To: design team
Subject: Kick-off, five-finger robot hand on a two-axis wrist

Research labs and automation integrators keep asking us for a hand-sized gripper that can hold a tool or a sample for hours without drawing current. We will build them one: a robot hand with four fingers and an opposing thumb, on a wrist that tilts both ways and a short forearm that bolts to a robot arm. Each finger must move on its own and wrap round an object.

**Volume and cost.** 40 a year. Unit cost at most €6,000, including any special equipment bought to make it, written off in the first year.

**Load.** Move 1.6 kg at the tip of any of the four fingers, with the arm in any attitude. Hold 5 kg there, standing still. If the stop button or a power cut takes the motors' supply away, grip and pose must stay as they are.

**Motion.** A full close under load within 15 s. Wrist travel of at least ±35° fore and aft and ±20° sideways, each measured with the other axis upright.

**Size and mass.** At most 450 mm from the arm's flange to the longest fingertip with the hand upright. At most 105 mm across palm and fingers, thumb aside, so that it can work on things made for people. Mass 1.35 kg, because small arms must carry it.

**Interfaces.** Robot flange ISO 9409-1-50-4-M6: four M6 on a 50 mm circle, a 6 mm pin, 63 mm outside diameter. Supply 24 V DC, at most 65 W. Commands come over CAN. The control electronics travel with the hand.

**Environment and life.** Dry indoor rooms up to 35 °C. 100,000 grasps before an overhaul.

Processes and suppliers are open. Please come back with a layout and a frank list of what it does not meet.

**Design reasoning**

**What the loads come to**

Three cases size the hand. Moving 1.6 kg puts 15.7 N on a fingertip. The finger's joints curl together, so the pad moves up to an estimated 133 mm per radian of the knuckle, and the knuckle needs 15.7 × 0.133 = 2.1 N·m. Holding 5 kg on a straight finger asks about 6.2 N·m there. The wrist sees the same weights 203 mm from its pitch axis: 3.2 N·m for 1.6 kg, plus about 0.5 N·m for the hand itself, so 3.7 N·m moving. With 5 kg held it is about 10.5 N·m.

**One motor a finger**

A motor at every finger joint would give more grasps. It would also add eight motors of 22 g to a tight mass and cost, and a 12 mm motor 31 mm long does not fit along a 24 mm middle phalanx. So each finger has one driven knuckle, and two links make the outer joints follow. The thumb gets two drives, swivel and bend, because it must oppose the fingers. That makes six hand drives with the same motor and gears.

**Holding with the power off**

The gearmotor gives 0.4 N·m, so even a plain gear stage would need about 5:1 more, and then a brake to hold 6.2 N·m at every knuckle. A worm gives reduction and lock in one stage. With module 0.5 and a 6 mm worm the lead angle is 4.8°; thread and thrust collar together lock from a friction of 0.05. The price is efficiency, which I estimate at 25%: 0.4 × 24 × 0.25 = 2.4 N·m against 2.1 needed. At 30 rpm under load the knuckle turns at 30 × 6 / 24 = 7.5°/s, so 90° takes 12 s.

The 5 kg hold pushes 6.2 / 0.006 = 1,030 N along the worm. PTFE-lined washers on flanged bronze bushes take it at 59 MPa. The wheel's tooth roots see an estimated 850 MPa, far beyond a bronze wheel. Hence a case-hardened 16MnCr5 worm on a hardened 42CrMo4 wheel. The wheel is throated to wrap the worm; the worm is polished, the wheel phosphated, and both run in MoS2 grease.

**Four drives in a palm's width**

At 105 mm overall, each finger may take about 26 mm. The knuckle fork is 21.4 mm wide and the pitch 22 mm. The motors hang under the palm's steps, in line with their worms. A stepped bore in each step takes the worm's lower bush above and the motor's pilot below, which lines them up. The motor's shaft floats by 0.15 mm in the worm, so no thrust reaches the motor.

The thumb's swivel drive sits on a bracket in the same way. Friction alone would hold its housing to an estimated 5.9 N·m, against 4.1 N·m from a hard pinch, and grease creeping out of the drive could use up that margin. So two dowels key the housing to its bracket, as they do each finger's on the palm. Without any friction they would carry 4.1 / 0.0134 = 306 N, or 97 MPa if one dowel took it all.

The fork sits on the wheel by a splined shaft of 16 teeth, drawn tight by a screw from each side. With 5 kg held, a fork cheek sees an estimated 330 MPa. That is too much for 6061, so the phalanges are 7075.

**A wrist pushed by two rods**

The obvious wrist puts one drive on each axis. One wrist drive gives 0.6 × 20 × 0.24 = 2.9 N·m, short of the 3.7 N·m needed, and the second motor would ride on the first axis. Instead both motors stay in the forearm, each turning a crank through a worm. Two push rods reach a crossbar behind the wrist: equal strokes pitch the hand, opposite strokes yaw it, and both motors share a load on either axis. At 40° back, the weakest end, the rods act 17.5 mm from the pitch axis and 16.1 mm from the crank axes: 2 × 2.9 × 17.5 / 16.1 = 6.3 N·m. I rate the wrist at 4.5 N·m, and the controller caps it at 6.

With 5 kg held there and pulling slantwise across both axes, one rod carries up to about 360 N and its wrist worm about 720 N, or 21 MPa on its collar. The pitch axis runs in two ball bearings, and the yaw pin in two bronze bushes 19 mm apart.

Set in line below the forearm, the 63 mm motors would take the height from 406 to 469 mm. They therefore stand side by side behind the column.

**Making forty a year**

A die costing €15,000 for the palm frame alone would put €375 on each hand in the first year. The cost limit therefore points to parts cut from stock. Frame, gear housings, column and phalanges are milled; rings, pins and bushes are turned. The gear housings split along the worm, so its seats can be milled from the open side. The links are laser-cut from 450 HB plate and their eyes reamed. The thumb's tip curves in two views and carries no gear, so it is printed in PA12. All six hand drives share worm, wheel, shaft and motor, which makes batches of 240.

**Heat in the thumb**

At rated torque a hand motor takes 3.1 W and delivers 0.4 × 3.14 = 1.3 W, so 1.8 W stays as heat. The worm beside it adds 1.3 × 0.75 = 1 W, which the warm-up test has to include. The bend motor is enclosed. Its thumb body is aluminium and the motor is bedded in heat paste.

**Getting onto the arm's flange**

The M6 screws stand at a radius of 25 mm, outside the base's 22 mm room. So the foot is a separate cover. It is bolted to the arm first, with the control board already on it; four notches in the board let the screws and their key through. Six M2.5 screws from above then fix the forearm to the cover.

**Leads across a moving wrist**

Six motors with four wires each would make a stiff bundle. A small board in the palm shares 12 V and one RS-485 line among them, and only six wires cross the wrist, in a free loop held by a clip on the palm and a tie on the column. The wrist motors run straight from 24 V. The stop button cuts the motor rail and leaves the logic alive. Potentiometers on the wrist wheels give the crank angles at power-up; finger positions are stored and zeroed against the open stops.

**Order of assembly**

Each finger is built complete on its drive, lowered onto the palm and screwed down from above by the ears of its housing, so it comes off as a unit. Then come the thumb and the palm plate. The wrist gearbox is a second unit; it seats in a saddle in the column and is screwed on from the sides. Gimbal, hand and rods follow. The cover goes on last, once its leads are plugged in.

**Check against the brief**

- 1.6 kg moving: met by calculation, 2.1 of 2.4 N·m at the knuckle and 3.7 of the rated 4.5 N·m at the wrist. The gear friction is assumed and must be measured.
- 5 kg held: to be tested. The tooth roots are the doubtful place: a curled finger asks up to 49 × 0.133 = 6.5 N·m, and their strength must be worked out for that. The wrist cannot move this load; whether its teeth and rods can hold it has to be calculated too.
- Grip and pose without supply: to be tested. The worms should lock, but the friction of the greased gears must be confirmed.
- Fingers: each moves on its own motor. Its curl is fixed by the links, so which objects it wraps round is still to be worked out.
- Closing time: met within the 15 s, 12 s for a finger and 13.3 s for the thumb's full swivel of 100°.
- Wrist travel: met, ±40° and ±25° against ±35° and ±20°, each with the other upright. Combined travel is much smaller: 14° of yaw at 20° forward and none at 40° forward.
- Height: met, 406 of 450 mm.
- Width: met, 91.6 of 105 mm over the side screws' heads. The harness loop beside the wrist stands further out, about 70 mm from the forearm's axis.
- Mass: missed, about 1.5 kg estimated. Half of it is the forearm with its base and motors. Before release the 0.15 kg too much must come off there, through thinner walls in base, column and gear case. How thin they may be with 5 kg held has to be worked out, and the milling will cost more. The model still has the thicker walls.
- Flange: met, four M6 on a 50 mm circle, a 6 mm pin hole and a 63 mm recess.
- 24 V and CAN: sockets are drawn and the control board rides in the foot, but its circuit must still be designed.
- Power: not yet shown, with little to spare, about 62 W peak of 65 W: 33.6 W for the wrist and 25 W at 12 V through a converter taken as 90% efficient. Unless a measurement confirms that, the motors must be kept from peaking together.
- 35 °C: to be tested; I expect the hand motors to rise 35 to 55 K in free air. That makes 70 to 90 °C on bare metal, enough to burn a hand. The controller must therefore reckon each case's temperature from the motor's speed and running time, and rest the motor at 48 °C while the worm holds the load (not in the model yet). In a 35 °C room that allows 13 of 55 K, so 24% of the time at rated torque, or one 12 s close in about 50 s. I will not release the hand until a measured warm-up bears this out. How many loaded grasps an hour this leaves has to be measured. The wrist motors' warming is still to be calculated.
- 100,000 grasps: to be tested. The hardened flanks are neither ground nor lapped, so their wear must be estimated before release.
- Cost: not costed. One motor a finger, shared drives and no dies serve it. Quotes must be set against the €6,000, special broach and hobs included.

One more weak spot. With all four fingers gripping at rated torque, the palm frame sees an estimated 210 MPa of its 240 MPa yield. At the drives' 3 N·m peak that becomes 263 MPa, so before release the frame must go to 7075 or the grip be capped.

design.py (build123d, millimetres) builds the pieces and their assembly, and ends with product, the parts list, where each made piece names the folder of its shop programs. Its other words: bodies: what moves as one, the first standing still; joins: how the copies of a body hold; joints: a tree, each at 0 in the pose drawn; stops: copies that meet at the end of a range; loops: pins that close a linkage; couples: gears, screws, belts and cables; cables: drawn only; order: each copy with the way it comes from, and how far; show: about six seconds of the product at work; stands: false if it is held, hung or bolted down; mounted: what a wall, door or bench holds; yearly: how many are made in a year; spec: the ratings, loads, sizes and flows of such a product; drives: what moves each axis; tools: tool points with their payload. Part 1 of 4:

FILE: design.py
"""Five-finger hand with a worm drive at every axis, on a two-rod gimbal wrist and a forearm column."""
import math
from collections import namedtuple

from build123d import *


# ---------------------------------------------------------------- pose, degrees
PITCH, YAW = 33, 11                              # hand back, and toward the thumb
KNUCKLE_LEAN, MIDDLE_LEAN, TIP_LEAN = 9, 4, 4    # each phalanx, backward
SWIVEL_LEAN, THUMB_DROOP = 4, 3

# ---------------------------------------------------------------- base
# The forearm stands fixed on its base
BASE_R, BASE_H = 28.5, 26
BASE_ROOM_R, COVER_R, COVER_T, BASE_RIM_T, COVER_SCREW_R = 22, 35, 11, 3, 31.8   # the cover is the foot and carries the board
MOUNT_PCD, MOUNT_RECESS, MOUNT_BORE, MOUNT_PIN_D = 50, (63, 1.5), (31.5, 8), 6   # its face fits an ISO 9409-1-50-4-M6 tool flange
SOCKET_X, SOCKET_Z, SOCKET_FACE, SOCKET_THREAD = 6.5, 14.5, 25.5, 6
RING_R, RING_H, RING_BORE_R, PILOT_H = 26.5, 13.5, 15, 1
RING_SCREW_R, RING_SCREWS, RING_SCREW_START = 23.7, 12, 20
HUB_R, HUB_H = 21, 7.5
FLANGE_R, FLANGE_H = 25, 4
FLANGE_SCREW_R, FLANGE_SCREW_ANGLES = 18.3, (-32, 55, 125, 212)
LEAD_HOLE_Y, LEAD_BUSH_D = 7, 14
BOARD_R, BOARD_T, BOARD_LIFT = 21.5, 1.6, 3
BOARD_NOTCH_R = 5.5                              # the M6 mounting screws and their key pass the board in four notches
BOARD_SCREW_R, BOARD_SCREW_ANGLES = 18, (30, 150, 270)
BOARD_PLUGS = {"supply": (0, -11.5), "hand": (0, -4), "right": (15.5, -2), "left": (-15.5, -2)}
HUB_Z = BASE_H + RING_H - PILOT_H
COLUMN_Z = HUB_Z + HUB_H

# ---------------------------------------------------------------- column, from its foot
COLUMN_FRONT, COLUMN_BACK, FOOT_BACK = -22, -9.5, -2
COLUMN_HALF, BLADE_HALF, FLARE_Z = 12.5, 11.5, 45
PITCH_Y, PITCH_Z, BARREL_R = -10, 141, 8.75
FORK_IN, FORK_OUT, FORK_BEVEL, CROTCH_Z, CROTCH_R = 15, 22, 2.4, 113.5, 5.5
POCKET_W, POCKET_FLOOR, POCKET_Z, POCKET_SLOPE = 8.4, -17, (7, 87), 30   # the flute at its floor, and the slope of its walls
FOOT_SCREW_X, FOOT_SCREW_Y = 7, (-13.5, -5.5)

# ---------------------------------------------------------------- worm sets
# Each wheel is throated, so that it wraps its worm and meets it along lines. The worms are cylindrical, not waisted
# Steel runs on steel. Against scuffing the flanks are not ground, but the worm's polished, the wheel's phosphated, and both run in with MoS2 grease
# backlash: it all comes off the worm's thread; collar: the worm's thrust faces, at seat from the wheel's axis; neck: the thread's run-out
# bush: flange diameter and thickness, sleeve diameter, and length; shaft: the motor's, with two flats; axle and hub: the wheel's journal and shoulder
WormSet = namedtuple("WormSet", "module teeth worm_d face backlash journal collar neck seat thread_half bush shaft shaft_flat axle hub")
PRESSURE_ANGLE, COLLAR_T = 25, 0.8
SLIP_FIT, RUN_FIT, PRESS_CLOSURE = 0.01, 0.04, 0.02   # g6 under a bearing's bore; play in a fitted bush; how far a bush's bore closes as it is pressed in
SMALL = WormSet(0.5, 24, 6, 4, 0.08, 4.5, 6.6, 4.6, 5, 2.6, (8.4, 0.8, 7, 2.7), 3, 1.2, 7, 8.4)
LARGE = WormSet(0.8, 20, 11.2, 5.6, 0.1, 6, 9, 9, 7, 5.6, (12, 1, 10, 4.5), 4, 1.5, 8, 9.6)
SMALL_CD, LARGE_CD = ((s.module * s.teeth + s.worm_d) / 2 for s in (SMALL, LARGE))
# Thrust, either way, goes from the worm's ground collars through PTFE-lined washers into flanged bronze bushes: in a finger 24 MPa at rated torque and 59 with 5 kg held.
# Thread and collar together lock from a friction of 0.05.
WORM_WASHER_T, WORM_SHIM_T, END_FLOAT = 0.5, 0.2, 0.04   # the shim under the lower washer is picked from 0.1 to 0.3 to leave this play along the worm
SHAFT_PLAY = 0.15                                # the motor's shaft floats in the worm, and drives it by both flats without a side load
GIMBAL_BEARING, CLEVIS_BEARING = (6, 13, 5), (4, 9, 2.5)   # bore, outside, width

# ---------------------------------------------------------------- wrist gearbox, from the crank axis
CRANK_Y, CRANK_Z = -5, 95.5
CASE_TOP, CASE_BOTTOM, CASE_BACK, CASE_NOSE_R = 16.5, -14.5, 27.5, 11
HOUSING_FACE, HOUSING_R, FACET_X, FACET_Z = 24.3, 17, 20, 6
CASE_SCREWS_FRONT, CASE_SCREWS_BACK = ((-8, 12.5), (-8.5, -11.5)), ((24.5, 3), (24.5, -11))
WRIST_WHEEL_SEAT, WRIST_POCKET_R, WRIST_BUSH_D = (3.5, 8.5), 9.3, 10   # the seat along the shaft
WRIST_ROOM_R, CAP_COLLAR, CAP_R, CAP_H = 6.9, 2, 8.5, 1.8
CRANK_STOPS, STOP_PIN_R, STOP_SLOT_W = (-58, 64), 7, 3   # crank angles, short of both dead centres; a dowel in a gap of the wheel's rim
CASE_DOWEL_AT, CASE_DOWEL_L = (24.5, -4), 12
SENSOR_SIZE, SENSOR_T, SENSOR_SLOT_HALF, SENSOR_SHAFT, SENSOR_FLAT = 12, 2.5, 2.7, 4, 1.5   # an angle sensor on each wheel's inner end
WRIST_SEAL_DEPTH, SEAL_LEAD = 1.7, 0.25          # the O-ring's seat; its lead-ins on shaft and housing rise by more than its squeeze of 0.17
SHAFT_LEAD_ANGLE, SEAT_LEAD_ANGLE = 20, 30       # to the axis
FACET_SPOT = (12.7, 9.2)
MOTOR_PLATE_T, MOTOR_PLATE_SCREWS = 5, ((5.3, 0), (-5.3, 0), (0, 23.9))
WRIST_MOTOR_D, GEARHEAD_L, MOTOR_CAN_L, WRIST_MOTOR_PCD, WRIST_PILOT_D, WRIST_SHAFT_L = 24, 31, 32, 17, 7, 16
GEARHEAD_CAP, GEARHEAD_SCREW_ANGLES = 3.6, (-45, 45, 135, 225)
CRANK_X, CRANK_T, CRANK_R, CRANK_HUB_R, CRANK_END_R, CRANK_EDGE = 24.7, 4.5, 23, 7.5, 4.5, 0.5
CRANK_WAIST, CRANK_WAIST_R = (9.5, 13.5), 7      # the hollow in its upper edge
CRANK_SQUARE, CRANK_SOCKET, CORNER_HOLE_D = 6, 3.2, 1.5   # the shaft's square end, pressed to the floor of its socket
BALL_D, BALL_W, BALL_NECK_D, EYE_D, EYE_W, ROD_END_L, ROD_L = 11.1, 10, 6.4, 18, 6, 33, 41.5   # the necked ball lets the eye tilt by 21 degrees
BALL_X = CRANK_X + CRANK_T + BALL_W / 2
CLEVIS_R, CLEVIS_HALF, CLEVIS_GAP, CLEVIS_DROP, CLEVIS_THROAT, SHANK_D, SHANK_END = 5.8, 8.2, 5.8, 11.5, 8.5, 8.5, 19.5
CLEVIS_BOW_R, CLEVIS_BLEND_R, CLEVIS_NECK = 5.5, 2, 12.7   # the U's corners, their blend into the neck, and where the round shank begins
CLEVIS_KEEPERS = ((-4.2, -4), (4.2, -4))
CROSS_HALF, CROSS_L, CROSS_BOSS = CLEVIS_HALF - CLEVIS_BEARING[2], 8, (5.4, 0.3)   # the bosses meet the bearings' inner rings

# ---------------------------------------------------------------- gimbal; palm from the yaw axis
YAW_RISE, PITCH_HALF, YAW_HALF, YAW_R, THRUST_T, EYE_BLEND_R = 16, 13.8, 6.3, 8.4, 1.15, 3
GIMBAL_SEAT, SHIM_D = 5.2, 8
GIMBAL_SEAT_D = GIMBAL_BEARING[1] - 0.01         # the outer rings turn with the block, and are lightly pressed in
PLATE_HALF, PLATE_DEPTH, PLATE_Z, LUG_IN = 25.5, 12.5, (5, 11.5), 7.5
PLATE_SCREWS, PLATE_DOWELS = ((-20.5, 1), (20.5, 1)), ((-13, 8), (13, -7))
YAW_HEAD_D, YAW_HEAD_H = 10.5, 1
YAW_WASHER = (3.2, 7, 1.5)                       # bore, outside, thickness; it bridges the spacer's bore under the yaw screw's preload
# The yaw pin is clamped in the gimbal and turns in a bronze bush in each lug, 19 apart: 500 N and 16 MPa at most with 5 kg on a fingertip
YAW_BUSH, YAW_BOSS_H = (8, 10, 4), 1             # bore, outside, length; the bosses carry the black washers, which take the thrust
BAR_Y, BAR_Z, BAR_X, BAR_D, BAR_NECK, BAR_JOURNAL, BAR_BOSS_R, BAR_COLLAR_D = 27, -18.5, 33.5, 9, 6.5, 5, 6.5, 10
LEVER_NAPE = 15                                  # the back of the crossbar's lever runs straight up to here, and so bridges the rear bush's seat
PALM_HALF, PALM_FRONT, PALM_BACK, PALM_WALL, STEP_WALL, MOUNT_T = 45, -11.5, 12.5, 4, 3, 5
PALM_BOTTOM = PLATE_Z[1]
PALM_FLOOR = PALM_BOTTOM + PALM_WALL
HEEL_X, HEEL_Z = 23, 49.5                        # centre of the elliptic corner
FLOOR_END, THUMB_GAP_Z = -37, 39.5
FINGER_PITCH, STEP_Z, STEP_HALF = 22, (85, 95, 85, 75.5), 10.3
FINGER_X = [(k - 1.5) * FINGER_PITCH for k in range(4)]
KNUCKLE_Y, SIDE_SCREW_Y = -5.5, (-0.7, 6.7)
MOTOR_SWING_R, MOTOR_SWING = 100, 7              # the little finger's motor passes the heel tilted, and swings up into its seat on this arc
PALM_BOARD_SIZE, PALM_BOARD_AT, PALM_BOARD_SCREW_Z = (38, 18), (-7, 11, 25), 18.5   # behind the swivel motor
MOTOR_PLUGS, HARNESS_PLUG = [(x, y) for y in (5.7, 0.3) for x in (8.5, 0, -8.5)], (0, -5.4)   # on that board
HARNESS_D, CLIP_X, CLIP_RISE, CLIP_T = 4.8, -29, 6, 0.8

# ---------------------------------------------------------------- finger and thumb drive, from the wheel axis
DRIVE_HALF, DRIVE_R, DRIVE_BASE, DRIVE_ROOF, DRIVE_BACK = 7.5, 7.5, -7.5, 9.2, 16
DRIVE_WHEEL_SEAT, DRIVE_POCKET_R, DRIVE_ROOM_R, DRIVE_BUSH_D, WHEEL_FLOAT = (2.5, 5.5), 6.65, 4.3, 9, 0.05
DRIVE_WAIST_R, DRIVE_WAIST_HALF, DRIVE_DOWEL_AT, DRIVE_DOWEL_L = 3.7, 2, (14.35, 0), 6   # a dowel across the split, where the worm's room is narrow
DRIVE_CLAMP, DRIVE_SCREW_X, DRIVE_SCREW_SPREAD = (3.4, 7.25), 5.6, 5.5
EAR_FRONT, EAR_TOP, EAR_SCREW_X, EAR_SCREW_Y = 5.5, 5.5, 8.4, (9.4, 15.2)   # a knuckle housing is screwed down by an ear on each side
KNUCKLE_DOWEL_Y, SWIVEL_DOWEL_Y = -4.2, -3.2
SEAL_SQUEEZE, SEAL_DEPTH = 0.4, 1.3              # O-rings of 1 mm cord
MOTOR_D, MOTOR_L, MOTOR_PCD, MOTOR_PILOT_D, MOTOR_SHAFT_L = 12, 31, 9.5, 5, 11.5
FORK_GAP, FORK_HALF, FORK_SCREW = 7.7, 10.7, 2.5
# A splined shaft is pushed through the wheel and the closed eyes of both cheeks, and its two screws draw the cheeks against the wheel
SPLINE_MODULE, SPLINE_TEETH, SPLINE_PLAY, SPLINE_HALF, SPLINE_LEAD = 0.3, 16, 0.01, 9.95, 0.2
SPLINE_TIP_R, SPLINE_BORE_R, SPLINE_FLOOR_R = 2.55, 2.25, 2.67   # the shaft's outside; the hole over its teeth, and in its round grooves

# ---------------------------------------------------------------- finger; (y, z) from each phalanx's own joint
FIRST_L, MIDDLE_L = 35, 24
FINGER_HALF, CHEEK_IN, TONGUE_HALF, SLOT_HALF = 6.2, 4.2, 4, 1.1
ROOT_R, HEAD_R, MIDDLE_R, TONGUE_R, EYE_R, LUG_HALF = 5, 4.8, 3.6, 3.2, 2.3, 3.1
LINK_FOOT, LINK_PIN = (-9.7, -3.8), (-2.8, FIRST_L - 4.6)   # the foot's slot stays outside the housing's round
LEVER_PIN, HEEL_PIN = (5.5, -9.8), (6, -3.5)     # the pad moves 133 mm a radian of the knuckle at most
LINK_T, LINK_W, PIN_D, BUSH_D = 2, 3.2, 2, 3
BUSH_FLANGE_D, BUSH_FLANGE_T, BUSH_SUNK = 4, 0.55, 0.4   # the flanges stop the bushes and run against the cheeks
# z, pad, back, half width, corner radius
TIP_ROWS = [(3, -3.6, 8, FINGER_HALF, 0.8), (8, -3.1, 7.7, 5.7, 1), (14, -2.4, 7.2, 5.1, 1.1), (20, -1.6, 6.6, 4.2, 1.2), (26, -0.9, 6, 3.3, 1.2),
            (29.5, -0.3, 5.5, 2.8, 1.2), (31.5, 1.1, 4.3, 1.8, 0.9)]

# ---------------------------------------------------------------- thumb
SWIVEL_X, SWIVEL_Z = -32, 26.6
BEND_AT = (6.7, 1.5, 24.5)                       # up, back and out from the swivel axis
ROOT_WEB, ROOT_END, ROOT_FILLET = (10.4, 13.2), 26.5, 1.3
STAY_X, STAY_T = 9, 4
BRACKET_TOE_X, BRACKET_FOOT_T, BRACKET_SCREW_X, BRACKET_SCREW_Y = 0, 3.5, (-16.5, -3), (-7.5, 4.5)   # the bracket's foot, on the palm
BRACKET_T, BRACKET_RECESS_D = 6, 12.4            # the bracket's wall, and the swivel motor's recess in it
COLLAR_HALF, COLLAR_Y, COLLAR_START, THUMB_HALF, THUMB_SEAM = 9.7, (-1, 17.4), -5.3, 8.5, -51
COLLAR_SCREW_Z, COLLAR_SCREW_SPREAD, TIP_SCREW = -10, 2.8, (7, -48)
THUMB_POCKET_R, THUMB_ROOM_D, THUMB_CHANNEL_D = 1.6, 12.5, 3   # the bend motor is bedded in heat paste, so that the body cools it
THUMB_LEAD_D, THUMB_LEAD_AT, PLUG_WINDOW_D, PLUG_WINDOW_AT = 1.8, (-5.5, 4.6), 6, (6.2, -23)   # the bend motor's lead, and the way out for its 5 x 2.8 plug
GROMMET_BORE, GROMMET_L, GROMMET_PROUD = 4, 2, 0.8   # a soft sleeve lines that hole
ROOT_CLIP_AT = (1, BEND_AT[1] + FORK_HALF, 16.5)
# z, pad, back, half width, corner radius
THUMB_ROWS = [(THUMB_SEAM, 1.5, 16.5, THUMB_HALF, 3.5), (-56, -0.9, 15.7, 8.4, 3.5), (-64, -5.3, 12.9, 8.2, 3.5), (-72, -9.3, 8.5, 7.6, 3.5),
              (-80, -11.1, 2.9, 6.4, 3.3), (-87, -10.7, -3.1, 4.2, 2.5), (-91.5, -9.1, -7.1, 1.8, 0.9)]

# ---------------------------------------------------------------- standard parts
THREAD_PITCH = {1.6: 0.35, 2: 0.4, 2.5: 0.45, 3: 0.5, 4: 0.7, 5: 0.8, 8: 1}   # M8 is the sockets' fine thread
CLEAR = {1.6: 1.8, 2: 2.2, 2.5: 2.7, 3: 3.4, 4: 4.5, 6: 6.6}
CAP_HEAD = {1.6: (3, 1.5), 2: (3.8, 1.5), 2.5: (4.5, 2), 3: (5.5, 2.5), 4: (7, 3), 6: (10, 5)}   # ISO 4762: head, key
SUNK_HEAD = 2.24                                 # ISO 10642: head over thread

PX, NX, PY, NY, PZ, NZ = (1, 0, 0), (-1, 0, 0), (0, 1, 0), (0, -1, 0), (0, 0, 1), (0, 0, -1)
UP, DOWN = (Align.CENTER, Align.CENTER, Align.MIN), (Align.CENTER, Align.CENTER, Align.MAX)
SIDES = (1, -1)


# ================================================================ features
Bore = namedtuple("Bore", "kind at along d depth through lead slope", defaults=(False, 0, 45))   # drill, flat, ream, socket (reamed, with a flat floor), seat, tap or sink


def polar(r, angle):
    return r * math.cos(math.radians(angle)), r * math.sin(math.radians(angle))


def step(at, along, distance):
    return tuple(a + distance * b for a, b in zip(at, along))


def pilot_depth(bore):
    return bore.depth + 1.5 * THREAD_PITCH[bore.d] + 0.1


def cone_depth(bore):
    """To the point of a countersink or lead-in."""
    return (bore.d / 2 + bore.lead) / math.tan(math.radians(bore.slope))


def cap_seat(at, along, m, depth, wall, d=None):
    """Counterbore and clearance hole for a socket screw."""
    return [Bore("flat", at, along, d or CAP_HEAD[m][0] + 0.3, depth), Bore("drill", at, along, CLEAR[m], wall, True)]


def sunk_seat(at, along, m, wall):
    """Countersink and clearance hole."""
    return [Bore("drill", at, along, CLEAR[m], wall, True), Bore("sink", at, along, SUNK_HEAD * m + 0.1, 0)]


def cut_bores(bores):
    """Takes the holes out of the part that is being built."""
    for b in bores:
        with Locations(Plane(b.at, z_dir=b.along)):
            if b.depth:
                Cylinder(b.d / 2, b.depth, align=UP, mode=Mode.SUBTRACT)
            if b.kind == "tap" and not b.through:
                Cylinder((b.d - THREAD_PITCH[b.d]) / 2, pilot_depth(b), align=UP, mode=Mode.SUBTRACT)
            if b.kind == "sink" or b.lead:
                Cone(b.d / 2 + b.lead, 0, cone_depth(b), align=UP, mode=Mode.SUBTRACT)


def outline(points, mode=Mode.ADD):
    """A polygon in the sketch that is being built."""
    area = sum(a[0] * b[1] - a[1] * b[0] for a, b in zip(points, [*points[1:], points[0]]))
    Polygon(*(points if area > 0 else points[::-1]), align=None, mode=mode)


def panel(u0, u1, v0, v1, r=0, mode=Mode.ADD):
    with Locations(((u0 + u1) / 2, (v0 + v1) / 2)):
        RectangleRounded(abs(u1 - u0), abs(v1 - v0), r, mode=mode) if r else Rectangle(abs(u1 - u0), abs(v1 - v0), mode=mode)


def disc(at, r, mode=Mode.ADD):
    with Locations(at):
        Circle(r, mode=mode)


def strap(a, ra, b, rb, mode=Mode.ADD):
    """Two circles and their common tangents."""
    way = math.degrees(math.atan2(b[1] - a[1], b[0] - a[0]))
    spread = math.degrees(math.acos((ra - rb) / math.dist(a, b)))
    outline([step(c, polar(1, way + s * spread), r) for c, r, s in ((a, ra, -1), (b, rb, -1), (b, rb, 1), (a, ra, 1))], mode)
    disc(a, ra, mode)
    disc(b, rb, mode)


def corners(sketch, points):
    return [v for v in sketch.vertices() if any(math.dist((v.X, v.Y), p) < 0.01 for p in points)]


def both_sides(half):
    return half + [(-u, v) for u, v in reversed(half) if u]


def turned(profile, bores=()):
    """A piece revolved about z from (radius, z) points."""
    with BuildPart() as piece:
        with BuildSketch(Plane.XZ):
            outline(profile)
        revolve(axis=Axis.Z)
        cut_bores(bores)
    return piece.part


def tube_profile(bore, outside, length, edge=0):
    r = outside / 2
    rim = [(r - edge, 0), (r, edge), (r, length - edge), (r - edge, length)] if edge else [(r, 0), (r, length)]
    return [(bore / 2, 0), *rim, (bore / 2, length)]


def rounded_row(z, pad, back, half, r):
    with BuildSketch(Plane.XY.offset(z)) as row:
        panel(-half, half, pad, back, r)
    return row.sketch


# ================================================================ base
RING_SCREW_AT = [polar(RING_SCREW_R, RING_SCREW_START + 360 * k / RING_SCREWS) for k in range(RING_SCREWS)]
FLANGE_SCREW_AT = [polar(FLANGE_SCREW_R, a) for a in FLANGE_SCREW_ANGLES]
BOARD_SCREW_AT = [polar(BOARD_SCREW_R, a) for a in BOARD_SCREW_ANGLES]
FOOT_SCREW_AT = [(s * FOOT_SCREW_X, y) for y in FOOT_SCREW_Y for s in SIDES]
COVER_SCREW_AT = [polar(COVER_SCREW_R, 60 * k) for k in range(6)]
MOUNT_SCREW_AT = [polar(MOUNT_PCD / 2, 45 + 90 * k) for k in range(4)]
RING_CBORE, HUB_CBORE, COVER_CBORE = 5.5, 3.2, 7.2
HUB_CBORE_D = 6.5                                # DIN 974-1 for M3

COVER_PROFILE = [(0, -COVER_T), (COVER_R - 0.5, -COVER_T), (COVER_R, 0.5 - COVER_T), (COVER_R, 0), (BASE_ROOM_R - 0.05, 0), (BASE_ROOM_R - 0.05, PILOT_H - 0.3),
                 (BASE_ROOM_R - 0.35, PILOT_H), (0, PILOT_H)]
# The cover is bolted to the arm's flange first, from inside and with its board in place; the forearm then comes off it by six screws from above
COVER_BORES = [Bore("seat", (0, 0, -COVER_T), PZ, *MOUNT_RECESS), Bore("flat", (0, 0, -COVER_T), PZ, *MOUNT_BORE),
               Bore("ream", (MOUNT_PCD / 2, 0, MOUNT_RECESS[1] - COVER_T), PZ, MOUNT_PIN_D, 6, False, 0.3),
               *[b for p in MOUNT_SCREW_AT for b in cap_seat((*p, PILOT_H), NZ, 6, COVER_CBORE, COVER_T + PILOT_H)],
               *[Bore("tap", (*p, 0), NZ, 2.5, 5.7) for p in COVER_SCREW_AT], *[Bore("tap", (*p, PILOT_H), NZ, 2, 4.5) for p in BOARD_SCREW_AT]]
BASE_PROFILE = [(BASE_ROOM_R, 0), (COVER_R - 0.3, 0), (COVER_R, 0.3), (COVER_R, BASE_RIM_T - 0.3), (COVER_R - 0.3, BASE_RIM_T), (BASE_R, BASE_RIM_T), (BASE_R, BASE_H - 1.5),
                (BASE_R - 1.5, BASE_H), (BASE_ROOM_R + 0.3, BASE_H), (BASE_ROOM_R, BASE_H - 0.3)]
BASE_BORES = [*[Bore("tap", (*p, BASE_H), NZ, 2, 5) for p in RING_SCREW_AT], *[Bore("drill", (*p, 0), PZ, CLEAR[2.5], BASE_RIM_T, True) for p in COVER_SCREW_AT],
              *[Bore("flat", (s * SOCKET_X, BASE_R, SOCKET_Z), NY, 11, BASE_R - SOCKET_FACE) for s in SIDES],
              *[Bore("tap", (s * SOCKET_X, SOCKET_FACE, SOCKET_Z), NY, 8, SOCKET_THREAD + 0.5, True) for s in SIDES]]
RING_PROFILE = [(RING_BORE_R, -PILOT_H), (BASE_ROOM_R - 0.35, -PILOT_H), (BASE_ROOM_R - 0.05, 0.3 - PILOT_H), (BASE_ROOM_R - 0.05, 0), (RING_R - 0.4, 0), (RING_R, 0.4),
                (RING_R, RING_H - 0.3), (RING_R - 0.3, RING_H), (HUB_R, RING_H), (HUB_R, RING_H - PILOT_H), (RING_BORE_R, RING_H - PILOT_H)]
RING_BORES = [*[b for p in RING_SCREW_AT for b in cap_seat((*p, RING_H), NZ, 2, RING_CBORE, RING_H)],
              *[Bore("tap", (*p, RING_H - PILOT_H), NZ, 3, 6) for p in FLANGE_SCREW_AT],
              *[Bore("flat", (*p, RING_H), NZ, 8, RING_H + PILOT_H, True) for p in FOOT_SCREW_AT[:2]]]   # the way to the column's front screws
HUB_PROFILE = tube_profile(0, 2 * HUB_R - 0.1, HUB_H, 0.5)
HUB_BORES = [Bore("drill", (0, LEAD_HOLE_Y, 0), PZ, LEAD_BUSH_D + 1.5, HUB_H, True), *[Bore("drill", (*p, 0), PZ, CLEAR[3], HUB_H, True) for p in FLANGE_SCREW_AT],
             *[b for p in FOOT_SCREW_AT for b in cap_seat((*p, 0), PZ, 3, HUB_CBORE, HUB_H, HUB_CBORE_D)]]
FLANGE_BORES = [Bore("drill", (0, LEAD_HOLE_Y, FLANGE_H), NZ, LEAD_BUSH_D, FLANGE_H, True, 0.4),
                *[Bore("drill", (*p, FLANGE_H), NZ, CLEAR[3], FLANGE_H, True) for p in FLANGE_SCREW_AT]]
BOARD_SPACER_PROFILE = tube_profile(CLEAR[2], 4, BOARD_LIFT)


def make_base_housing(bores=BASE_BORES):
    return turned(BASE_PROFILE, bores)


def make_base_cover(bores=COVER_BORES):
    return turned(COVER_PROFILE, bores)


def make_base_ring(bores=RING_BORES):
    return turned(RING_PROFILE, bores)


def make_base_hub(bores=HUB_BORES):
    return turned(HUB_PROFILE, bores)


def make_base_flange(bores=FLANGE_BORES):
    with BuildPart() as flange:
        with BuildSketch():
            Circle(FLANGE_R)
            panel(-BLADE_HALF - 0.1, BLADE_HALF + 0.1, -2 * FLANGE_R, FOOT_BACK + 0.1, 3.1, Mode.SUBTRACT)   # takes the column's foot
        extrude(amount=FLANGE_H)
        cut_bores(bores)
    return flange.part


def make_board():
    with BuildPart() as board:
        with BuildSketch():
            Circle(BOARD_R)
            for p in MOUNT_SCREW_AT:
                disc(p, BOARD_NOTCH_R, Mode.SUBTRACT)
        extrude(amount=BOARD_T)
        cut_bores([Bore("drill", (*p, 0), PZ, CLEAR[2], BOARD_T) for p in BOARD_SCREW_AT])
    return board.part


# ================================================================ column
COLUMN_BORES = [Bore("ream", (FORK_OUT, PITCH_Y, PITCH_Z), NX, GIMBAL_BEARING[0], 2 * FORK_OUT, True, 0.3),
                *[Bore("tap", (s * COLUMN_HALF, CRANK_Y + y, CRANK_Z + z), (-s, 0, 0), 2.5, 6) for s in SIDES for y, z in CASE_SCREWS_FRONT],
                *[Bore("tap", (*p, 0), PZ, 3, 8.5) for p in FOOT_SCREW_AT[:2]],
                *[Bore("tap", (*p, 0), PZ, 3, FLANGE_H, True) for p in FOOT_SCREW_AT[2:]]]


def fork_arm(s):
    """Side of a fork arm, where its bevel begins."""
    with BuildSketch(Plane((s * (FORK_OUT - FORK_BEVEL), 0, 0), x_dir=(0, s, 0), z_dir=(s, 0, 0))) as arm:
        strap((s * PITCH_Y, PITCH_Z), BARREL_R, (s * (PITCH_Y - 2.5), PITCH_Z - 28), BARREL_R + 2.5)
    return arm.sketch


def flute_outline(rise):
    """The flute in the column's front, this far above its floor."""
    wider = 2 * rise * math.tan(math.radians(POCKET_SLOPE))
    with BuildSketch(Plane.XZ.offset(rise - POCKET_FLOOR)) as flute:
        with Locations((0, sum(POCKET_Z) / 2)):
            SlotOverall(POCKET_Z[1] - POCKET_Z[0] + wider, POCKET_W + wider, rotation=90)
    return flute.sketch


def make_column(bores=COLUMN_BORES):
    low, high, top, back = CRANK_Z + CASE_BOTTOM, CRANK_Z + CASE_TOP + 0.2, PITCH_Z + BARREL_R, PITCH_Y + BARREL_R
    with BuildPart() as column:
        with BuildSketch(Plane.YZ) as side:
            outline([(-FLANGE_R, 0), (FOOT_BACK, 0), (FOOT_BACK, FLANGE_H), (COLUMN_BACK, FLANGE_H), (COLUMN_BACK, high), (back, high), (back, PITCH_Z),
                     (PITCH_Y - BARREL_R, PITCH_Z), (COLUMN_FRONT, PITCH_Z - 17), (COLUMN_FRONT, low), (-FLANGE_R, FLARE_Z)])
            fillet(corners(side, [(COLUMN_BACK, FLANGE_H), (COLUMN_BACK, high)]), 3.1)
            fillet(corners(side, [(COLUMN_FRONT, PITCH_Z - 17)]), 40)
            disc((PITCH_Y, PITCH_Z), BARREL_R)
            disc((CRANK_Y, CRANK_Z), CASE_NOSE_R + 0.03, Mode.SUBTRACT)   # this saddle centres the gear case, and the flat back clocks it
            outline([(COLUMN_BACK + u, CRANK_Z + s * v) for u, v, s in ((0, 11.5, 1), (-2.5, 8, 1), (-2.5, 8, -1), (0, 11.5, -1))], Mode.SUBTRACT)
        extrude(amount=FORK_OUT, both=True)
        with BuildSketch(Plane.XZ) as front:
            neck, elbow, knee, crotch = (COLUMN_HALF, CROTCH_Z + 1), (FORK_OUT, CROTCH_Z + 14), (FORK_IN, PITCH_Z - 10), (0, CROTCH_Z - 4.5)
            outline(both_sides([(BLADE_HALF, 0), (BLADE_HALF, low - 4), (COLUMN_HALF, low), neck, elbow, (FORK_OUT, top), (FORK_IN, top), knee, crotch]))
            fillet(corners(front, both_sides([neck, knee])), 4)
            fillet(corners(front, both_sides([elbow])), 10)
            fillet(corners(front, [crotch]), CROTCH_R)
        extrude(amount=FLANGE_R, both=True, mode=Mode.INTERSECT)
        for s in SIDES:   # bevel round the outside of each arm
            with BuildPart(mode=Mode.SUBTRACT):
                with BuildSketch(Plane.YZ.offset(s * (FORK_OUT - FORK_BEVEL))):
                    panel(-FLANGE_R, 0, high, top + 1)
                extrude(amount=s * FORK_BEVEL)
                extrude(fork_arm(s), FORK_BEVEL, taper=45, mode=Mode.SUBTRACT)
        with BuildSketch():   # the front of the blade runs on from the rim of the flange
            panel(-FLANGE_R, FLANGE_R, -FLANGE_R - 1, COLUMN_FRONT)
            Circle(FLANGE_R - 0.05, mode=Mode.SUBTRACT)
        extrude(amount=low - 4, mode=Mode.SUBTRACT)
        with BuildSketch():   # corners of the foot
            panel(-FLANGE_R, FLANGE_R, COLUMN_BACK + 4, 0)
            panel(-BLADE_HALF, BLADE_HALF, COLUMN_FRONT, FOOT_BACK, 3.2, Mode.SUBTRACT)
        extrude(amount=FLANGE_H + 1, mode=Mode.SUBTRACT)
        loft([flute_outline(0), flute_outline(FLANGE_R + POCKET_FLOOR + 1)], mode=Mode.SUBTRACT)
        cut_bores(bores)
    return column.part


# ================================================================ worms and wheels
def lead_angle(s):
    return math.degrees(math.atan(s.module / s.worm_d))


def worm_root(s):
    return s.worm_d / 2 - 1.25 * s.module


def groove_root(s):
    """Width of the worm's groove at its bottom."""
    return s.module * (math.pi / 2 - 2.5 * math.tan(math.radians(PRESSURE_ANGLE))) + s.backlash


def worm_end(s):
    """The journals end a little inside their bushes."""
    return s.seat + WORM_WASHER_T + s.bush[3]


def worm_profile(s, stock=0):
    """Outside of a worm's blank; stock is left on journals and collars for grinding."""
    j, tip, end, seat = (s.journal - RUN_FIT) / 2 + stock, s.worm_d / 2 + s.module, worm_end(s), s.seat + stock
    neck = [(s.collar / 2, s.seat - COLLAR_T), (s.neck / 2, s.seat - COLLAR_T)] if s.neck < s.collar else []
    half = [(0, end), (j - 0.2, end), (j, end - 0.2), (j, seat), (s.collar / 2, seat), *neck, (s.neck / 2, s.thread_half), (tip, s.thread_half)]
    return [(r, -z) for r, z in half] + half[::-1]


def bush_face(s, k):
    """Height of the thrust face of a worm's upper (k = 1) or lower (k = -1) bush."""
    return k * (s.seat + END_FLOAT / 2 + WORM_WASHER_T + WORM_SHIM_T * (k < 0))


def bush_seat(s, k):
    """Where that bush bears on the housing."""
    return bush_face(s, k) + k * s.bush[1]


def bush_end(s, k):
    return bush_face(s, k) + k * s.bush[3]


def sleeve_r(s):
    """A worm bush's sleeve is a spigot fit in a reamed hole."""
    return s.bush[2] / 2 - SLIP_FIT


def split_bore_r(s):
    """The split housing pinches that sleeve."""
    return sleeve_r(s) - 0.005


def worm_bush_profile(s):
    """Its thrust face is at z = 0."""
    flange, thick, _, length = s.bush
    bore, r = s.journal / 2, sleeve_r(s)
    return [(bore, 0.15), (bore + 0.15, 0), (flange / 2, 0), (flange / 2, thick), (r, thick), (r, length - 0.3), (r - 0.3, length), (bore, length)]


def worm_ring(s, thick):
    """A worm's thrust washer or shim."""
    return turned(tube_profile(s.journal + 0.1, s.bush[2], thick))


def two_flats(s, play):
    """The motor shaft's section, with this much more across it."""
    Circle((s.shaft + play) / 2)
    Rectangle(2 * s.shaft_flat + play, 2 * s.shaft, mode=Mode.INTERSECT)


def worm_drive_end(s):
    """The flats in its bore reach from the lower end to here; above it the bore is relieved."""
    return 2.5 * s.shaft - worm_end(s)


def make_worm(s):
    """One start, right-handed; at z = 0 its groove faces -y."""
    lead, root, out = math.pi * s.module, worm_root(s), s.worm_d / 2 + 1.2 * s.module
    inner, outer = groove_root(s) / 2, groove_root(s) / 2 + (out - root) * math.tan(math.radians(PRESSURE_ANGLE))
    with BuildPart() as groove:
        with BuildLine() as path:
            Helix(lead, lead, root)
        with BuildSketch(Plane.XZ):
            outline([(root, -inner), (out, -outer), (out, outer), (root, inner)])
        sweep(path=path.line, is_frenet=True)
    with BuildPart() as worm:
        Cylinder(s.worm_d / 2 + s.module, 2 * s.thread_half)
        for turn in range(-4, 3):
            with Locations((0, 0, (turn + 0.25) * lead)):
                add(groove.part, mode=Mode.SUBTRACT)
        add(turned([(min(r, s.neck / 2) if abs(z) <= s.thread_half else r, z) for r, z in worm_profile(s) if abs(z) > s.thread_half or r == s.neck / 2]))
        with BuildSketch():
            two_flats(s, SHAFT_PLAY)
        extrude(amount=worm_end(s), both=True, mode=Mode.SUBTRACT)
        cut_bores([Bore("flat", (0, 0, worm_end(s)), NZ, s.shaft + 0.2, worm_end(s) - worm_drive_end(s)), Bore("sink", (0, 0, -worm_end(s)), PZ, s.shaft + 0.5, 0)])
    return worm.part


def throat_rise(s, z):
    """How much shallower the wheel's tooth gap is at z than in its middle."""
    hob = s.worm_d / 2 + 1.25 * s.module
    return hob - math.sqrt(hob ** 2 - z ** 2)


def gap_flank(s, z, side):
    """One flank of the gap that the worm's thread rolls into the wheel at height z, from root to tip."""
    pitch_r, worm_r, slope, screw = s.module * s.teeth / 2, s.worm_d / 2, math.tan(math.radians(PRESSURE_ANGLE)), s.module / 2
    root, points = throat_rise(s, z) - 1.25 * s.module, []
    for share in (0, 0.12, 0.3, 0.5, 0.75, 1):
        rise = root + share * (s.module - root)   # over the pitch circle
        radius = math.hypot(worm_r - rise, z)     # on the worm
        flank = side * (s.module * math.pi / 4 - (radius - worm_r) * slope) + screw * math.asin(z / radius)
        touch = -rise / (side * slope * (worm_r - rise) / radius + screw * z / radius ** 2) if share else 0   # from the pitch point
        points.append(polar(math.hypot(touch, pitch_r + rise), math.degrees(math.atan2(touch, pitch_r + rise) + (flank - touch) / pitch_r)))
    return points


def wheel_teeth(s):
    """The throated rim; at z = 0 a tooth points along +x."""
    with BuildPart() as gap:
        for z in (k * (s.face / 4 + 0.025) for k in range(-2, 3)):
            with BuildSketch(Plane.XY.offset(z)):
                with BuildLine():
                    behind, ahead = gap_flank(s, z, -1), gap_flank(s, z, 1)
                    Spline(behind)
                    Line(behind[-1], ahead[-1])
                    Spline(ahead[::-1])
                    Line(ahead[0], behind[0])
                make_face()
        loft()
    with BuildPart() as rim:
        Cylinder(s.module * (s.teeth / 2 + 1), s.face)
        with PolarLocations(0, s.teeth, 180 / s.teeth):
            add(gap.part, mode=Mode.SUBTRACT)
    return rim.part


def axle_d(s):
    """A wheel's journals keep their running fit after the bushes have closed."""
    return s.axle - RUN_FIT - PRESS_CLOSURE


def shaft_profile(s, shoulder, start, end, stock=0, rim=0, stub=0, nose=0):
    """A wheel's shaft; with rim, the blank of its teeth too; stub: the length of the sensor's drive at its start;
    nose: from here on it is so thin that the O-ring slips over, and a cone leads up to the journal."""
    j, hub, thin = axle_d(s) / 2 + stock, s.hub / 2, SENSOR_SHAFT / 2 - 0.01
    tip = axle_d(s) / 2 - SEAL_LEAD if nose else j
    cone = [(j, nose - (j - tip) / math.tan(math.radians(SHAFT_LEAD_ANGLE))), (tip, nose)] if nose else []
    blank = [(hub, -s.face / 2), (rim, -s.face / 2), (rim, s.face / 2), (hub, s.face / 2)] if rim else []
    tail = [(0, start - stub), (thin - 0.3, start - stub), (thin, start - stub + 0.3), (thin, start)] if stub else [(0, start)]
    return [*tail, (j - 0.3, start), (j, start + 0.3), (j, -shoulder), (hub, -shoulder), *blank, (hub, shoulder), (j, shoulder), *cone, (tip, end - 0.3), (tip - 0.3, end), (0, end)]


def spline_section(root, flank, tip, play=0):
    """Involute teeth from the radius root to flank, each closed by an arc that reaches tip; one points along +x."""
    pitch_r, pressure = SPLINE_MODULE * SPLINE_TEETH / 2, math.radians(PRESSURE_ANGLE)

    def on_flank(r, side):
        slope = math.acos(min(1, pitch_r * math.cos(pressure) / r))
        return polar(r, side * math.degrees((math.pi * SPLINE_MODULE / 4 + play / 2) / pitch_r + math.tan(pressure) - pressure - math.tan(slope) + slope))

    with BuildSketch() as tooth:
        with BuildLine():
            behind, ahead = (ThreePointArc([on_flank(r, side) for r in (root, (root + flank) / 2, flank)]) for side in (-1, 1))
            ThreePointArc(behind @ 1, (tip, 0), ahead @ 1)
            Polyline(ahead @ 0, (root / 2, 0), behind @ 0)
        make_face()
    with BuildSketch() as section:
        Circle(root)
        with PolarLocations(0, SPLINE_TEETH):
            add(tooth.sketch)
    return section.sketch


def spline_hole():
    return spline_section(SPLINE_BORE_R, SPLINE_TIP_R + SPLINE_PLAY, SPLINE_FLOOR_R, SPLINE_PLAY)


def cut_spline(plane):
    """The broached hole through a wheel, or through both cheeks of a fork."""
    with BuildSketch(plane) as hole:
        add(spline_hole())
    extrude(hole.sketch, FORK_HALF, both=True, mode=Mode.SUBTRACT)


def cheek_bores(at, along):
    """The hole that the broach enters, and the seat of a fork screw."""
    return [Bore("drill", at, along, SPLINE_DRILL, FORK_HALF - FORK_GAP, True), Bore("sink", at, along, FORK_SINK_D, 0)]


SPLINE_DRILL, FORK_SINK_D, WHEEL_END = 2 * SPLINE_BORE_R - 0.1, SUNK_HEAD * FORK_SCREW + 0.1, FORK_GAP - 0.01
DRIVE_SHAFT = (DRIVE_WHEEL_SEAT[0] - WHEEL_FLOAT, -WHEEL_END, WHEEL_END)
SHAFT_SINK_D = FORK_SINK_D - 2 * (FORK_HALF - SPLINE_HALF) + 0.1   # clear of the screws' heads
KNUCKLE_SHAFT_BORES = [b for s in SIDES for b in (Bore("tap", (0, 0, s * SPLINE_HALF), (0, 0, -s), FORK_SCREW, 6), Bore("sink", (0, 0, s * SPLINE_HALF), (0, 0, -s), SHAFT_SINK_D, 0))]
CRANK_SEAT = CRANK_X - COLUMN_HALF
WRIST_SHAFT, SENSOR_STUB = (WRIST_WHEEL_SEAT[0] - WHEEL_FLOAT, SENSOR_SLOT_HALF + 0.2 - COLUMN_HALF, CRANK_SEAT + CRANK_SOCKET), SENSOR_T + 0.1
WRIST_WHEEL_BORES = [Bore("tap", (0, 0, WRIST_SHAFT[2]), NZ, 3, 7)]
SQUARE_START = CRANK_SEAT - 0.1
STOP_PIN_AT = polar(STOP_PIN_R, 180 + sum(CRANK_STOPS) / 2)
STOP_SWEEP = (CRANK_STOPS[1] - CRANK_STOPS[0]) / 2 - math.degrees((STOP_SLOT_W - PIN_D) / 2 / STOP_PIN_R)   # to the centres of the gap's round ends


def make_drive_wheel():
    with BuildPart() as wheel:
        add(turned(shaft_profile(SMALL, *DRIVE_SHAFT)))
        add(wheel_teeth(SMALL))
        cut_spline(Plane.XY)
    return wheel.part


def make_knuckle_shaft():
    with BuildPart() as shaft:
        extrude(spline_section(SPLINE_MODULE * (SPLINE_TEETH / 2 - 1.25), SPLINE_TIP_R, SPLINE_TIP_R), SPLINE_HALF, both=True)
        for s in SIDES:   # lead-in
            with BuildSketch(Plane.XZ):
                outline([(SPLINE_TIP_R - SPLINE_LEAD, s * SPLINE_HALF), (SPLINE_TIP_R + 1, s * SPLINE_HALF), (SPLINE_TIP_R + 1, s * (SPLINE_HALF - SPLINE_LEAD - 1))])
            revolve(axis=Axis.Z, mode=Mode.SUBTRACT)
        cut_bores(KNUCKLE_SHAFT_BORES)
    return shaft.part


def make_wrist_wheel():
    """The crank points along +y; opposite, where the worm never comes, the rim is cut away for the stop pin."""
    with BuildPart() as wheel:
        add(turned(shaft_profile(LARGE, *WRIST_SHAFT, stub=SENSOR_STUB, nose=SQUARE_START), WRIST_WHEEL_BORES))
        with BuildPart(mode=Mode.SUBTRACT):   # square for the crank, with its lead-in
            with Locations((0, 0, SQUARE_START)):
                Box(LARGE.hub, LARGE.hub, CRANK_T, align=UP)
                Box(CRANK_SQUARE, CRANK_SQUARE, WRIST_SHAFT[2] - SQUARE_START - 0.3, align=UP, mode=Mode.SUBTRACT)
            with BuildSketch(Plane.XY.offset(WRIST_SHAFT[2] - 0.3)):
                Rectangle(CRANK_SQUARE, CRANK_SQUARE)
            extrude(amount=1, taper=45, mode=Mode.SUBTRACT)
        with Locations((0, SENSOR_FLAT - 0.01 + 1, WRIST_SHAFT[1])):   # flat for the sensor
            Box(SENSOR_SHAFT, 2, SENSOR_STUB, align=DOWN, mode=Mode.SUBTRACT)
        add(wheel_teeth(LARGE))
        with BuildSketch():
            ends = [s * STOP_SWEEP - 90 for s in SIDES]
            SlotArc(CenterArc((0, 0), STOP_PIN_R, ends[1], 2 * STOP_SWEEP), STOP_SLOT_W)
            outline([*[polar(STOP_PIN_R, k * STOP_SWEEP / 2 - 90) for k in range(-2, 3)], *[polar(2 * STOP_PIN_R, a) for a in (ends[0], -90, ends[1])]])
            for a in ends:
                strap(polar(STOP_PIN_R, a), STOP_SLOT_W / 2, polar(2 * STOP_PIN_R, a), STOP_SLOT_W / 2)
        extrude(amount=LARGE.face, both=True, mode=Mode.SUBTRACT)
    return wheel.part

def cut_worm_room(x, y, stages):
    """The split bore of a worm: (radius, from z, to z)."""
    for r, z0, z1 in stages:
        with Locations((x, y, z0)):
            Cylinder(r, z1 - z0, align=UP, mode=Mode.SUBTRACT)


# ================================================================ wrist gearbox
WRIST_LIP_R, CAP_FOOT = split_bore_r(LARGE), bush_end(LARGE, 1)
WRIST_WORM_ROOM = [(WRIST_LIP_R, CASE_BOTTOM, CASE_TOP), (WRIST_ROOM_R, bush_seat(LARGE, -1), bush_seat(LARGE, 1)), (WRIST_ROOM_R, CAP_FOOT, CAP_FOOT + CAP_COLLAR)]
WRIST_BUSH_PROFILE = tube_profile(LARGE.axle, WRIST_BUSH_D + 0.03, WRIST_WHEEL_SEAT[1] - WRIST_WHEEL_SEAT[0], 0.3)
CASE_SCREW_SEAT = 18.5


def wheel_room_bores(s, along, dowel_d):
    """Pocket, bush seat and dowel holes in one half of a wrist drive."""
    at, pocket = (s * COLUMN_HALF, 0, 0), WRIST_WHEEL_SEAT[0]
    floor = step(at, along, pocket)
    return [Bore("flat", at, along, 2 * WRIST_POCKET_R, pocket), Bore("seat", floor, along, WRIST_BUSH_D, WRIST_WHEEL_SEAT[1] - pocket, False, 0.3),
            Bore("ream", (floor[0], *STOP_PIN_AT), along, dowel_d, CASE_DOWEL_L / 2 - pocket + 0.6, False, 0.2),
            Bore("ream", (at[0], *CASE_DOWEL_AT), along, dowel_d, CASE_DOWEL_L / 2 + 0.6, False, 0.2)]


GEAR_CASE_BORES = [*[b for s in SIDES for b in wheel_room_bores(s, (-s, 0, 0), PIN_D)],
                   *[Bore("drill", (s * COLUMN_HALF, 0, 0), (-s, 0, 0), LARGE.axle + 0.4, COLUMN_HALF - SENSOR_SLOT_HALF, True) for s in SIDES],
                   *[Bore("tap", (s * COLUMN_HALF, *p), (-s, 0, 0), 2.5, 6) for s in SIDES for p in CASE_SCREWS_BACK],
                   *[Bore("tap", (*p, CASE_BOTTOM), PZ, 3, 6) for p in MOTOR_PLATE_SCREWS]]


def wrist_housing_bores(s):
    inside, outside, out, back = (s * COLUMN_HALF, 0, 0), (s * HOUSING_FACE, 0, 0), (s, 0, 0), (-s, 0, 0)
    wall = HOUSING_FACE - COLUMN_HALF
    screws = CASE_SCREWS_FRONT + CASE_SCREWS_BACK
    return [*wheel_room_bores(s, out, PIN_D + 0.02), Bore("drill", inside, out, LARGE.axle + 0.4, wall, True),
            Bore("flat", outside, back, LARGE.axle + 2 - SEAL_SQUEEZE, WRIST_SEAL_DEPTH, False, SEAL_LEAD, SEAT_LEAD_ANGLE), Bore("flat", (outside[0], *FACET_SPOT), back, 1.5, 1.9),
            *[Bore("drill", (s * COLUMN_HALF, *p), out, CLEAR[2.5], wall, True) for p in screws]]


def make_gear_case(bores=GEAR_CASE_BORES, room=WRIST_WORM_ROOM):
    """The inner halves of both wrist drives."""
    front = COLUMN_BACK - CRANK_Y
    with BuildPart() as case:
        with BuildSketch(Plane.YZ) as side:
            panel(front, CASE_BACK, CASE_BOTTOM, CASE_TOP)
            chamfer(corners(side, [(front, CASE_TOP)]), 2)
            Circle(CASE_NOSE_R)
        extrude(amount=COLUMN_HALF, both=True)
        with BuildSketch(Plane.XY.offset(CASE_BOTTOM)):   # slot for the two sensors, open for their leads
            strap((0, -CASE_NOSE_R), SENSOR_SLOT_HALF, (0, SENSOR_SIZE / 2), SENSOR_SLOT_HALF)
        extrude(amount=SENSOR_SIZE / 2 + 0.05 - CASE_BOTTOM, mode=Mode.SUBTRACT)
        for s in SIDES:
            cut_worm_room(s * COLUMN_HALF, LARGE_CD, room)
        cut_bores(bores)
    return case.part


def make_wrist_housing(s, bores=None, room=WRIST_WORM_ROOM):
    """s: 1 on the side of the little finger, -1 on the side of the thumb."""
    with BuildPart() as housing:
        with BuildSketch(Plane.YZ.offset(COLUMN_HALF)):
            Circle(HOUSING_R)
            panel(0, CASE_BACK, CASE_BOTTOM, CASE_TOP)
            panel(-HOUSING_R - 1, CASE_BACK, CASE_BOTTOM, CASE_TOP, mode=Mode.INTERSECT)
        extrude(amount=HOUSING_FACE - COLUMN_HALF)
        with BuildSketch(Plane.XZ):   # the facet lets the rod swing in
            outline([(HOUSING_FACE, FACET_Z), (HOUSING_FACE, CASE_TOP), (FACET_X, CASE_TOP)])
        extrude(amount=CASE_BACK, both=True, mode=Mode.SUBTRACT)
        with BuildSketch(Plane.YZ.offset(CASE_SCREW_SEAT)):   # open recesses for the screws
            for p, opens in zip(CASE_SCREWS_FRONT + CASE_SCREWS_BACK, (120, 240, 0, -45)):
                strap(p, 2.7, step(p, polar(1, opens), 6), 2.7)
        extrude(amount=HOUSING_FACE, mode=Mode.SUBTRACT)
        cut_worm_room(COLUMN_HALF, LARGE_CD, room)
        if s < 0:
            mirror(about=Plane.YZ, mode=Mode.REPLACE)
        cut_bores(wrist_housing_bores(s) if bores is None else bores)
    return housing.part


CAP_SEAT = CASE_TOP - CAP_FOOT + 0.05
WORM_CAP_PROFILE = [(0, 0.4), (5, 0.4), (5, 0), (WRIST_ROOM_R - 0.4, 0), (WRIST_ROOM_R - 0.4, CAP_COLLAR - 0.05), (WRIST_LIP_R - 0.1, CAP_COLLAR - 0.05),
                    (WRIST_LIP_R - 0.1, CAP_SEAT), (CAP_R, CAP_SEAT), (CAP_R, CAP_SEAT + CAP_H - 0.8), (CAP_R - 0.8, CAP_SEAT + CAP_H), (0, CAP_SEAT + CAP_H)]
WRIST_MOTOR_SCREW_AT = [(a * COLUMN_HALF, LARGE_CD + b * WRIST_MOTOR_PCD / 2) for a in SIDES for b in SIDES]
MOTOR_PLATE_CBORE, MOTOR_PLATE_CBORE_D = 3.1, 6.1   # the heads have more play than the shanks, and the rim stays closed
MOTOR_PLATE_BORES = [*[Bore("ream", (s * COLUMN_HALF, LARGE_CD, PILOT_H), NZ, WRIST_PILOT_D, MOTOR_PLATE_T + PILOT_H, True) for s in SIDES],
                     *[b for p in WRIST_MOTOR_SCREW_AT for b in cap_seat((*p, 0), NZ, 3, MOTOR_PLATE_CBORE, MOTOR_PLATE_T, MOTOR_PLATE_CBORE_D)],
                     *[Bore("drill", (*p, 0), NZ, CLEAR[3], MOTOR_PLATE_T, True) for p in MOTOR_PLATE_SCREWS]]


def plate_pilot(s):
    """It enters a worm's bore and so puts the motor in line with it."""
    with BuildSketch(Plane.XY.offset(PILOT_H - 0.3)) as pilot:
        disc((s * COLUMN_HALF, LARGE_CD), WRIST_LIP_R - 0.02)
    return pilot.sketch


def make_wrist_motor_plate(bores=MOTOR_PLATE_BORES):
    with BuildPart() as plate:
        with BuildSketch():
            for s in SIDES:
                disc((s * COLUMN_HALF, LARGE_CD), WRIST_MOTOR_D / 2)
            panel(-COLUMN_HALF + 4, COLUMN_HALF - 4, MOTOR_PLATE_SCREWS[0][1] - 3.2, CASE_BACK, 2)
            strap((0, -CASE_NOSE_R), 2.2, (0, 3), 2.2, Mode.SUBTRACT)   # notch for the sensors' leads
        extrude(amount=-MOTOR_PLATE_T)
        for s in SIDES:
            extrude(plate_pilot(s), 0.3 - PILOT_H)
            extrude(plate_pilot(s), 0.3, taper=45)
        cut_bores(bores)
    return plate.part


# ================================================================ cranks and rods
CRANK_BORES = [Bore("tap", (0, CRANK_R, CRANK_T), NZ, 5, CRANK_T, True), Bore("drill", (0, 0, CRANK_T), NZ, 3.2, CRANK_T, True),
               *[Bore("drill", (a * CRANK_SQUARE / 2, b * CRANK_SQUARE / 2, CRANK_T), NZ, CORNER_HOLE_D, CRANK_T, True) for a in SIDES for b in SIDES]]
CLEVIS_BORES = [Bore("seat", (0, CLEVIS_HALF, 0), NY, CLEVIS_BEARING[1], 2 * CLEVIS_HALF + 0.3, True, 0.2), Bore("sink", (0, -CLEVIS_HALF, 0), PY, CLEVIS_BEARING[1] + 0.4, 0),
                *[Bore("tap", (x, s * CLEVIS_HALF, z), (0, -s, 0), 1.6, CLEVIS_HALF - CLEVIS_GAP + 0.8, True) for s in SIDES for x, z in CLEVIS_KEEPERS],
                Bore("tap", (0, 0, -SHANK_END), PZ, 5, SHANK_END - CLEVIS_THROAT + 1, True)]
CROSS_BORES = [Bore("ream", (CROSS_L / 2, 0, 0), NX, BAR_JOURNAL, CROSS_L, True, 0.3),
               Bore("tap", (0, CROSS_HALF, 0), NY, 3, 2 * CROSS_HALF, True)]


def crank_outline(s):
    """s: 1 on the side of the little finger, -1 on the side of the thumb. The hollow edge leaves room for the rod."""
    with BuildSketch() as arm:
        strap((0, 0), CRANK_HUB_R, (0, CRANK_R), CRANK_END_R)
        disc((-s * CRANK_WAIST[0], CRANK_WAIST[1]), CRANK_WAIST_R, Mode.SUBTRACT)
        fillet([v for v in arm.vertices() if abs(math.dist((-s * v.X, v.Y), CRANK_WAIST) - CRANK_WAIST_R) < 0.01], 2)
    return arm.sketch


def make_crank(s, bores=CRANK_BORES, edge=True):
    with BuildPart() as crank:
        extrude(crank_outline(s), CRANK_T)
        if edge:
            chamfer(crank.edges().group_by(Axis.Z)[-1], CRANK_EDGE)
        with BuildSketch():   # 0.02 tight on the shaft's square
            Rectangle(CRANK_SQUARE - 0.02, CRANK_SQUARE - 0.02)
        extrude(amount=CRANK_SOCKET, mode=Mode.SUBTRACT)
        cut_bores(bores)
    return crank.part


def make_clevis(bores=CLEVIS_BORES):
    with BuildPart() as clevis:
        with BuildSketch(Plane.XZ):
            Circle(CLEVIS_R)
            panel(-CLEVIS_R, CLEVIS_R, -CLEVIS_NECK, 0)
        extrude(amount=CLEVIS_HALF, both=True)
        with BuildSketch(Plane.YZ) as bow:
            panel(-CLEVIS_HALF, CLEVIS_HALF, -CLEVIS_DROP, 2 * CLEVIS_R, CLEVIS_BOW_R)
            panel(-SHANK_D / 2, SHANK_D / 2, -SHANK_END, 0)
            fillet([v for v in bow.vertices() if -CLEVIS_DROP < v.Y < -CLEVIS_THROAT], CLEVIS_BLEND_R)
            panel(-CLEVIS_GAP, CLEVIS_GAP, -CLEVIS_THROAT, 3 * CLEVIS_R, 3.5, Mode.SUBTRACT)
        extrude(amount=CLEVIS_R, both=True, mode=Mode.INTERSECT)
        with Locations((0, 0, -SHANK_END)):
            Cylinder(SHANK_D / 2 - 0.05, SHANK_END - CLEVIS_NECK, align=UP)
        cut_bores(bores)
    return clevis.part


def make_cross(bores=CROSS_BORES):
    with BuildPart() as cross:
        with BuildSketch(Plane.YZ):
            RectangleRounded(2 * (CROSS_HALF - CROSS_BOSS[1]), CROSS_L, 1)
        extrude(amount=CROSS_L / 2, both=True)
        Cylinder(CROSS_BOSS[0] / 2, 2 * CROSS_HALF, rotation=(90, 0, 0))
        cut_bores(bores)
    return cross.part


BAR_SHOULDER, BAR_END, BAR_SEAT_D = BAR_X - CROSS_L / 2 - 0.05, BAR_X + CROSS_L / 2 + 0.15, BAR_D + 0.03
BAR_HALF = [(0, BAR_END), (BAR_JOURNAL / 2 - 0.3, BAR_END), (BAR_JOURNAL / 2 - 0.02, BAR_END - 0.3), (BAR_JOURNAL / 2 - 0.02, BAR_SHOULDER), (BAR_NECK / 2, BAR_SHOULDER),
            (BAR_NECK / 2, BAR_SHOULDER - 2), (BAR_SEAT_D / 2, YAW_R + 1)]
BAR_COLLAR = [(BAR_SEAT_D / 2, YAW_R), (BAR_COLLAR_D / 2, YAW_R), (BAR_COLLAR_D / 2, YAW_R + 1)]   # it is pressed in up to here
CROSSBAR_PROFILE = [(r, -z) for r, z in BAR_HALF] + BAR_COLLAR + BAR_HALF[::-1]
CROSSBAR_BORES = [Bore("tap", (0, 0, s * BAR_END), (0, 0, -s), 3, 7) for s in SIDES]


# ================================================================ gimbal
YAW_CLAMP, YAW_BUSH_END = YAW_HALF + YAW_BOSS_H, LUG_IN + YAW_BUSH[2]
GIMBAL_BORES = [*[Bore("seat", (s * PITCH_HALF, 0, 0), (-s, 0, 0), GIMBAL_SEAT_D, GIMBAL_SEAT, False, 0.3) for s in SIDES], Bore("drill", (PITCH_HALF, 0, 0), NX, 10, 2 * PITCH_HALF, True),
                Bore("ream", (0, -YAW_CLAMP, YAW_RISE), PY, GIMBAL_BEARING[0], 2 * YAW_CLAMP, True, 0.3)]
# The pitch screws draw a solid stack tight: arm, shim, inner ring, spacer, inner ring, shim, arm. The black washers lie free round the shims.
# The yaw screw draws the pin's shoulder and the spacer against the gimbal's bosses; these two are the journals
PIVOT_BORE, SHIM_T = GIMBAL_BEARING[0], FORK_IN - PITCH_HALF + GIMBAL_SEAT - GIMBAL_BEARING[2]
THRUST_WASHER_PROFILE = tube_profile(SHIM_D + 0.05, 2 * YAW_R, THRUST_T)
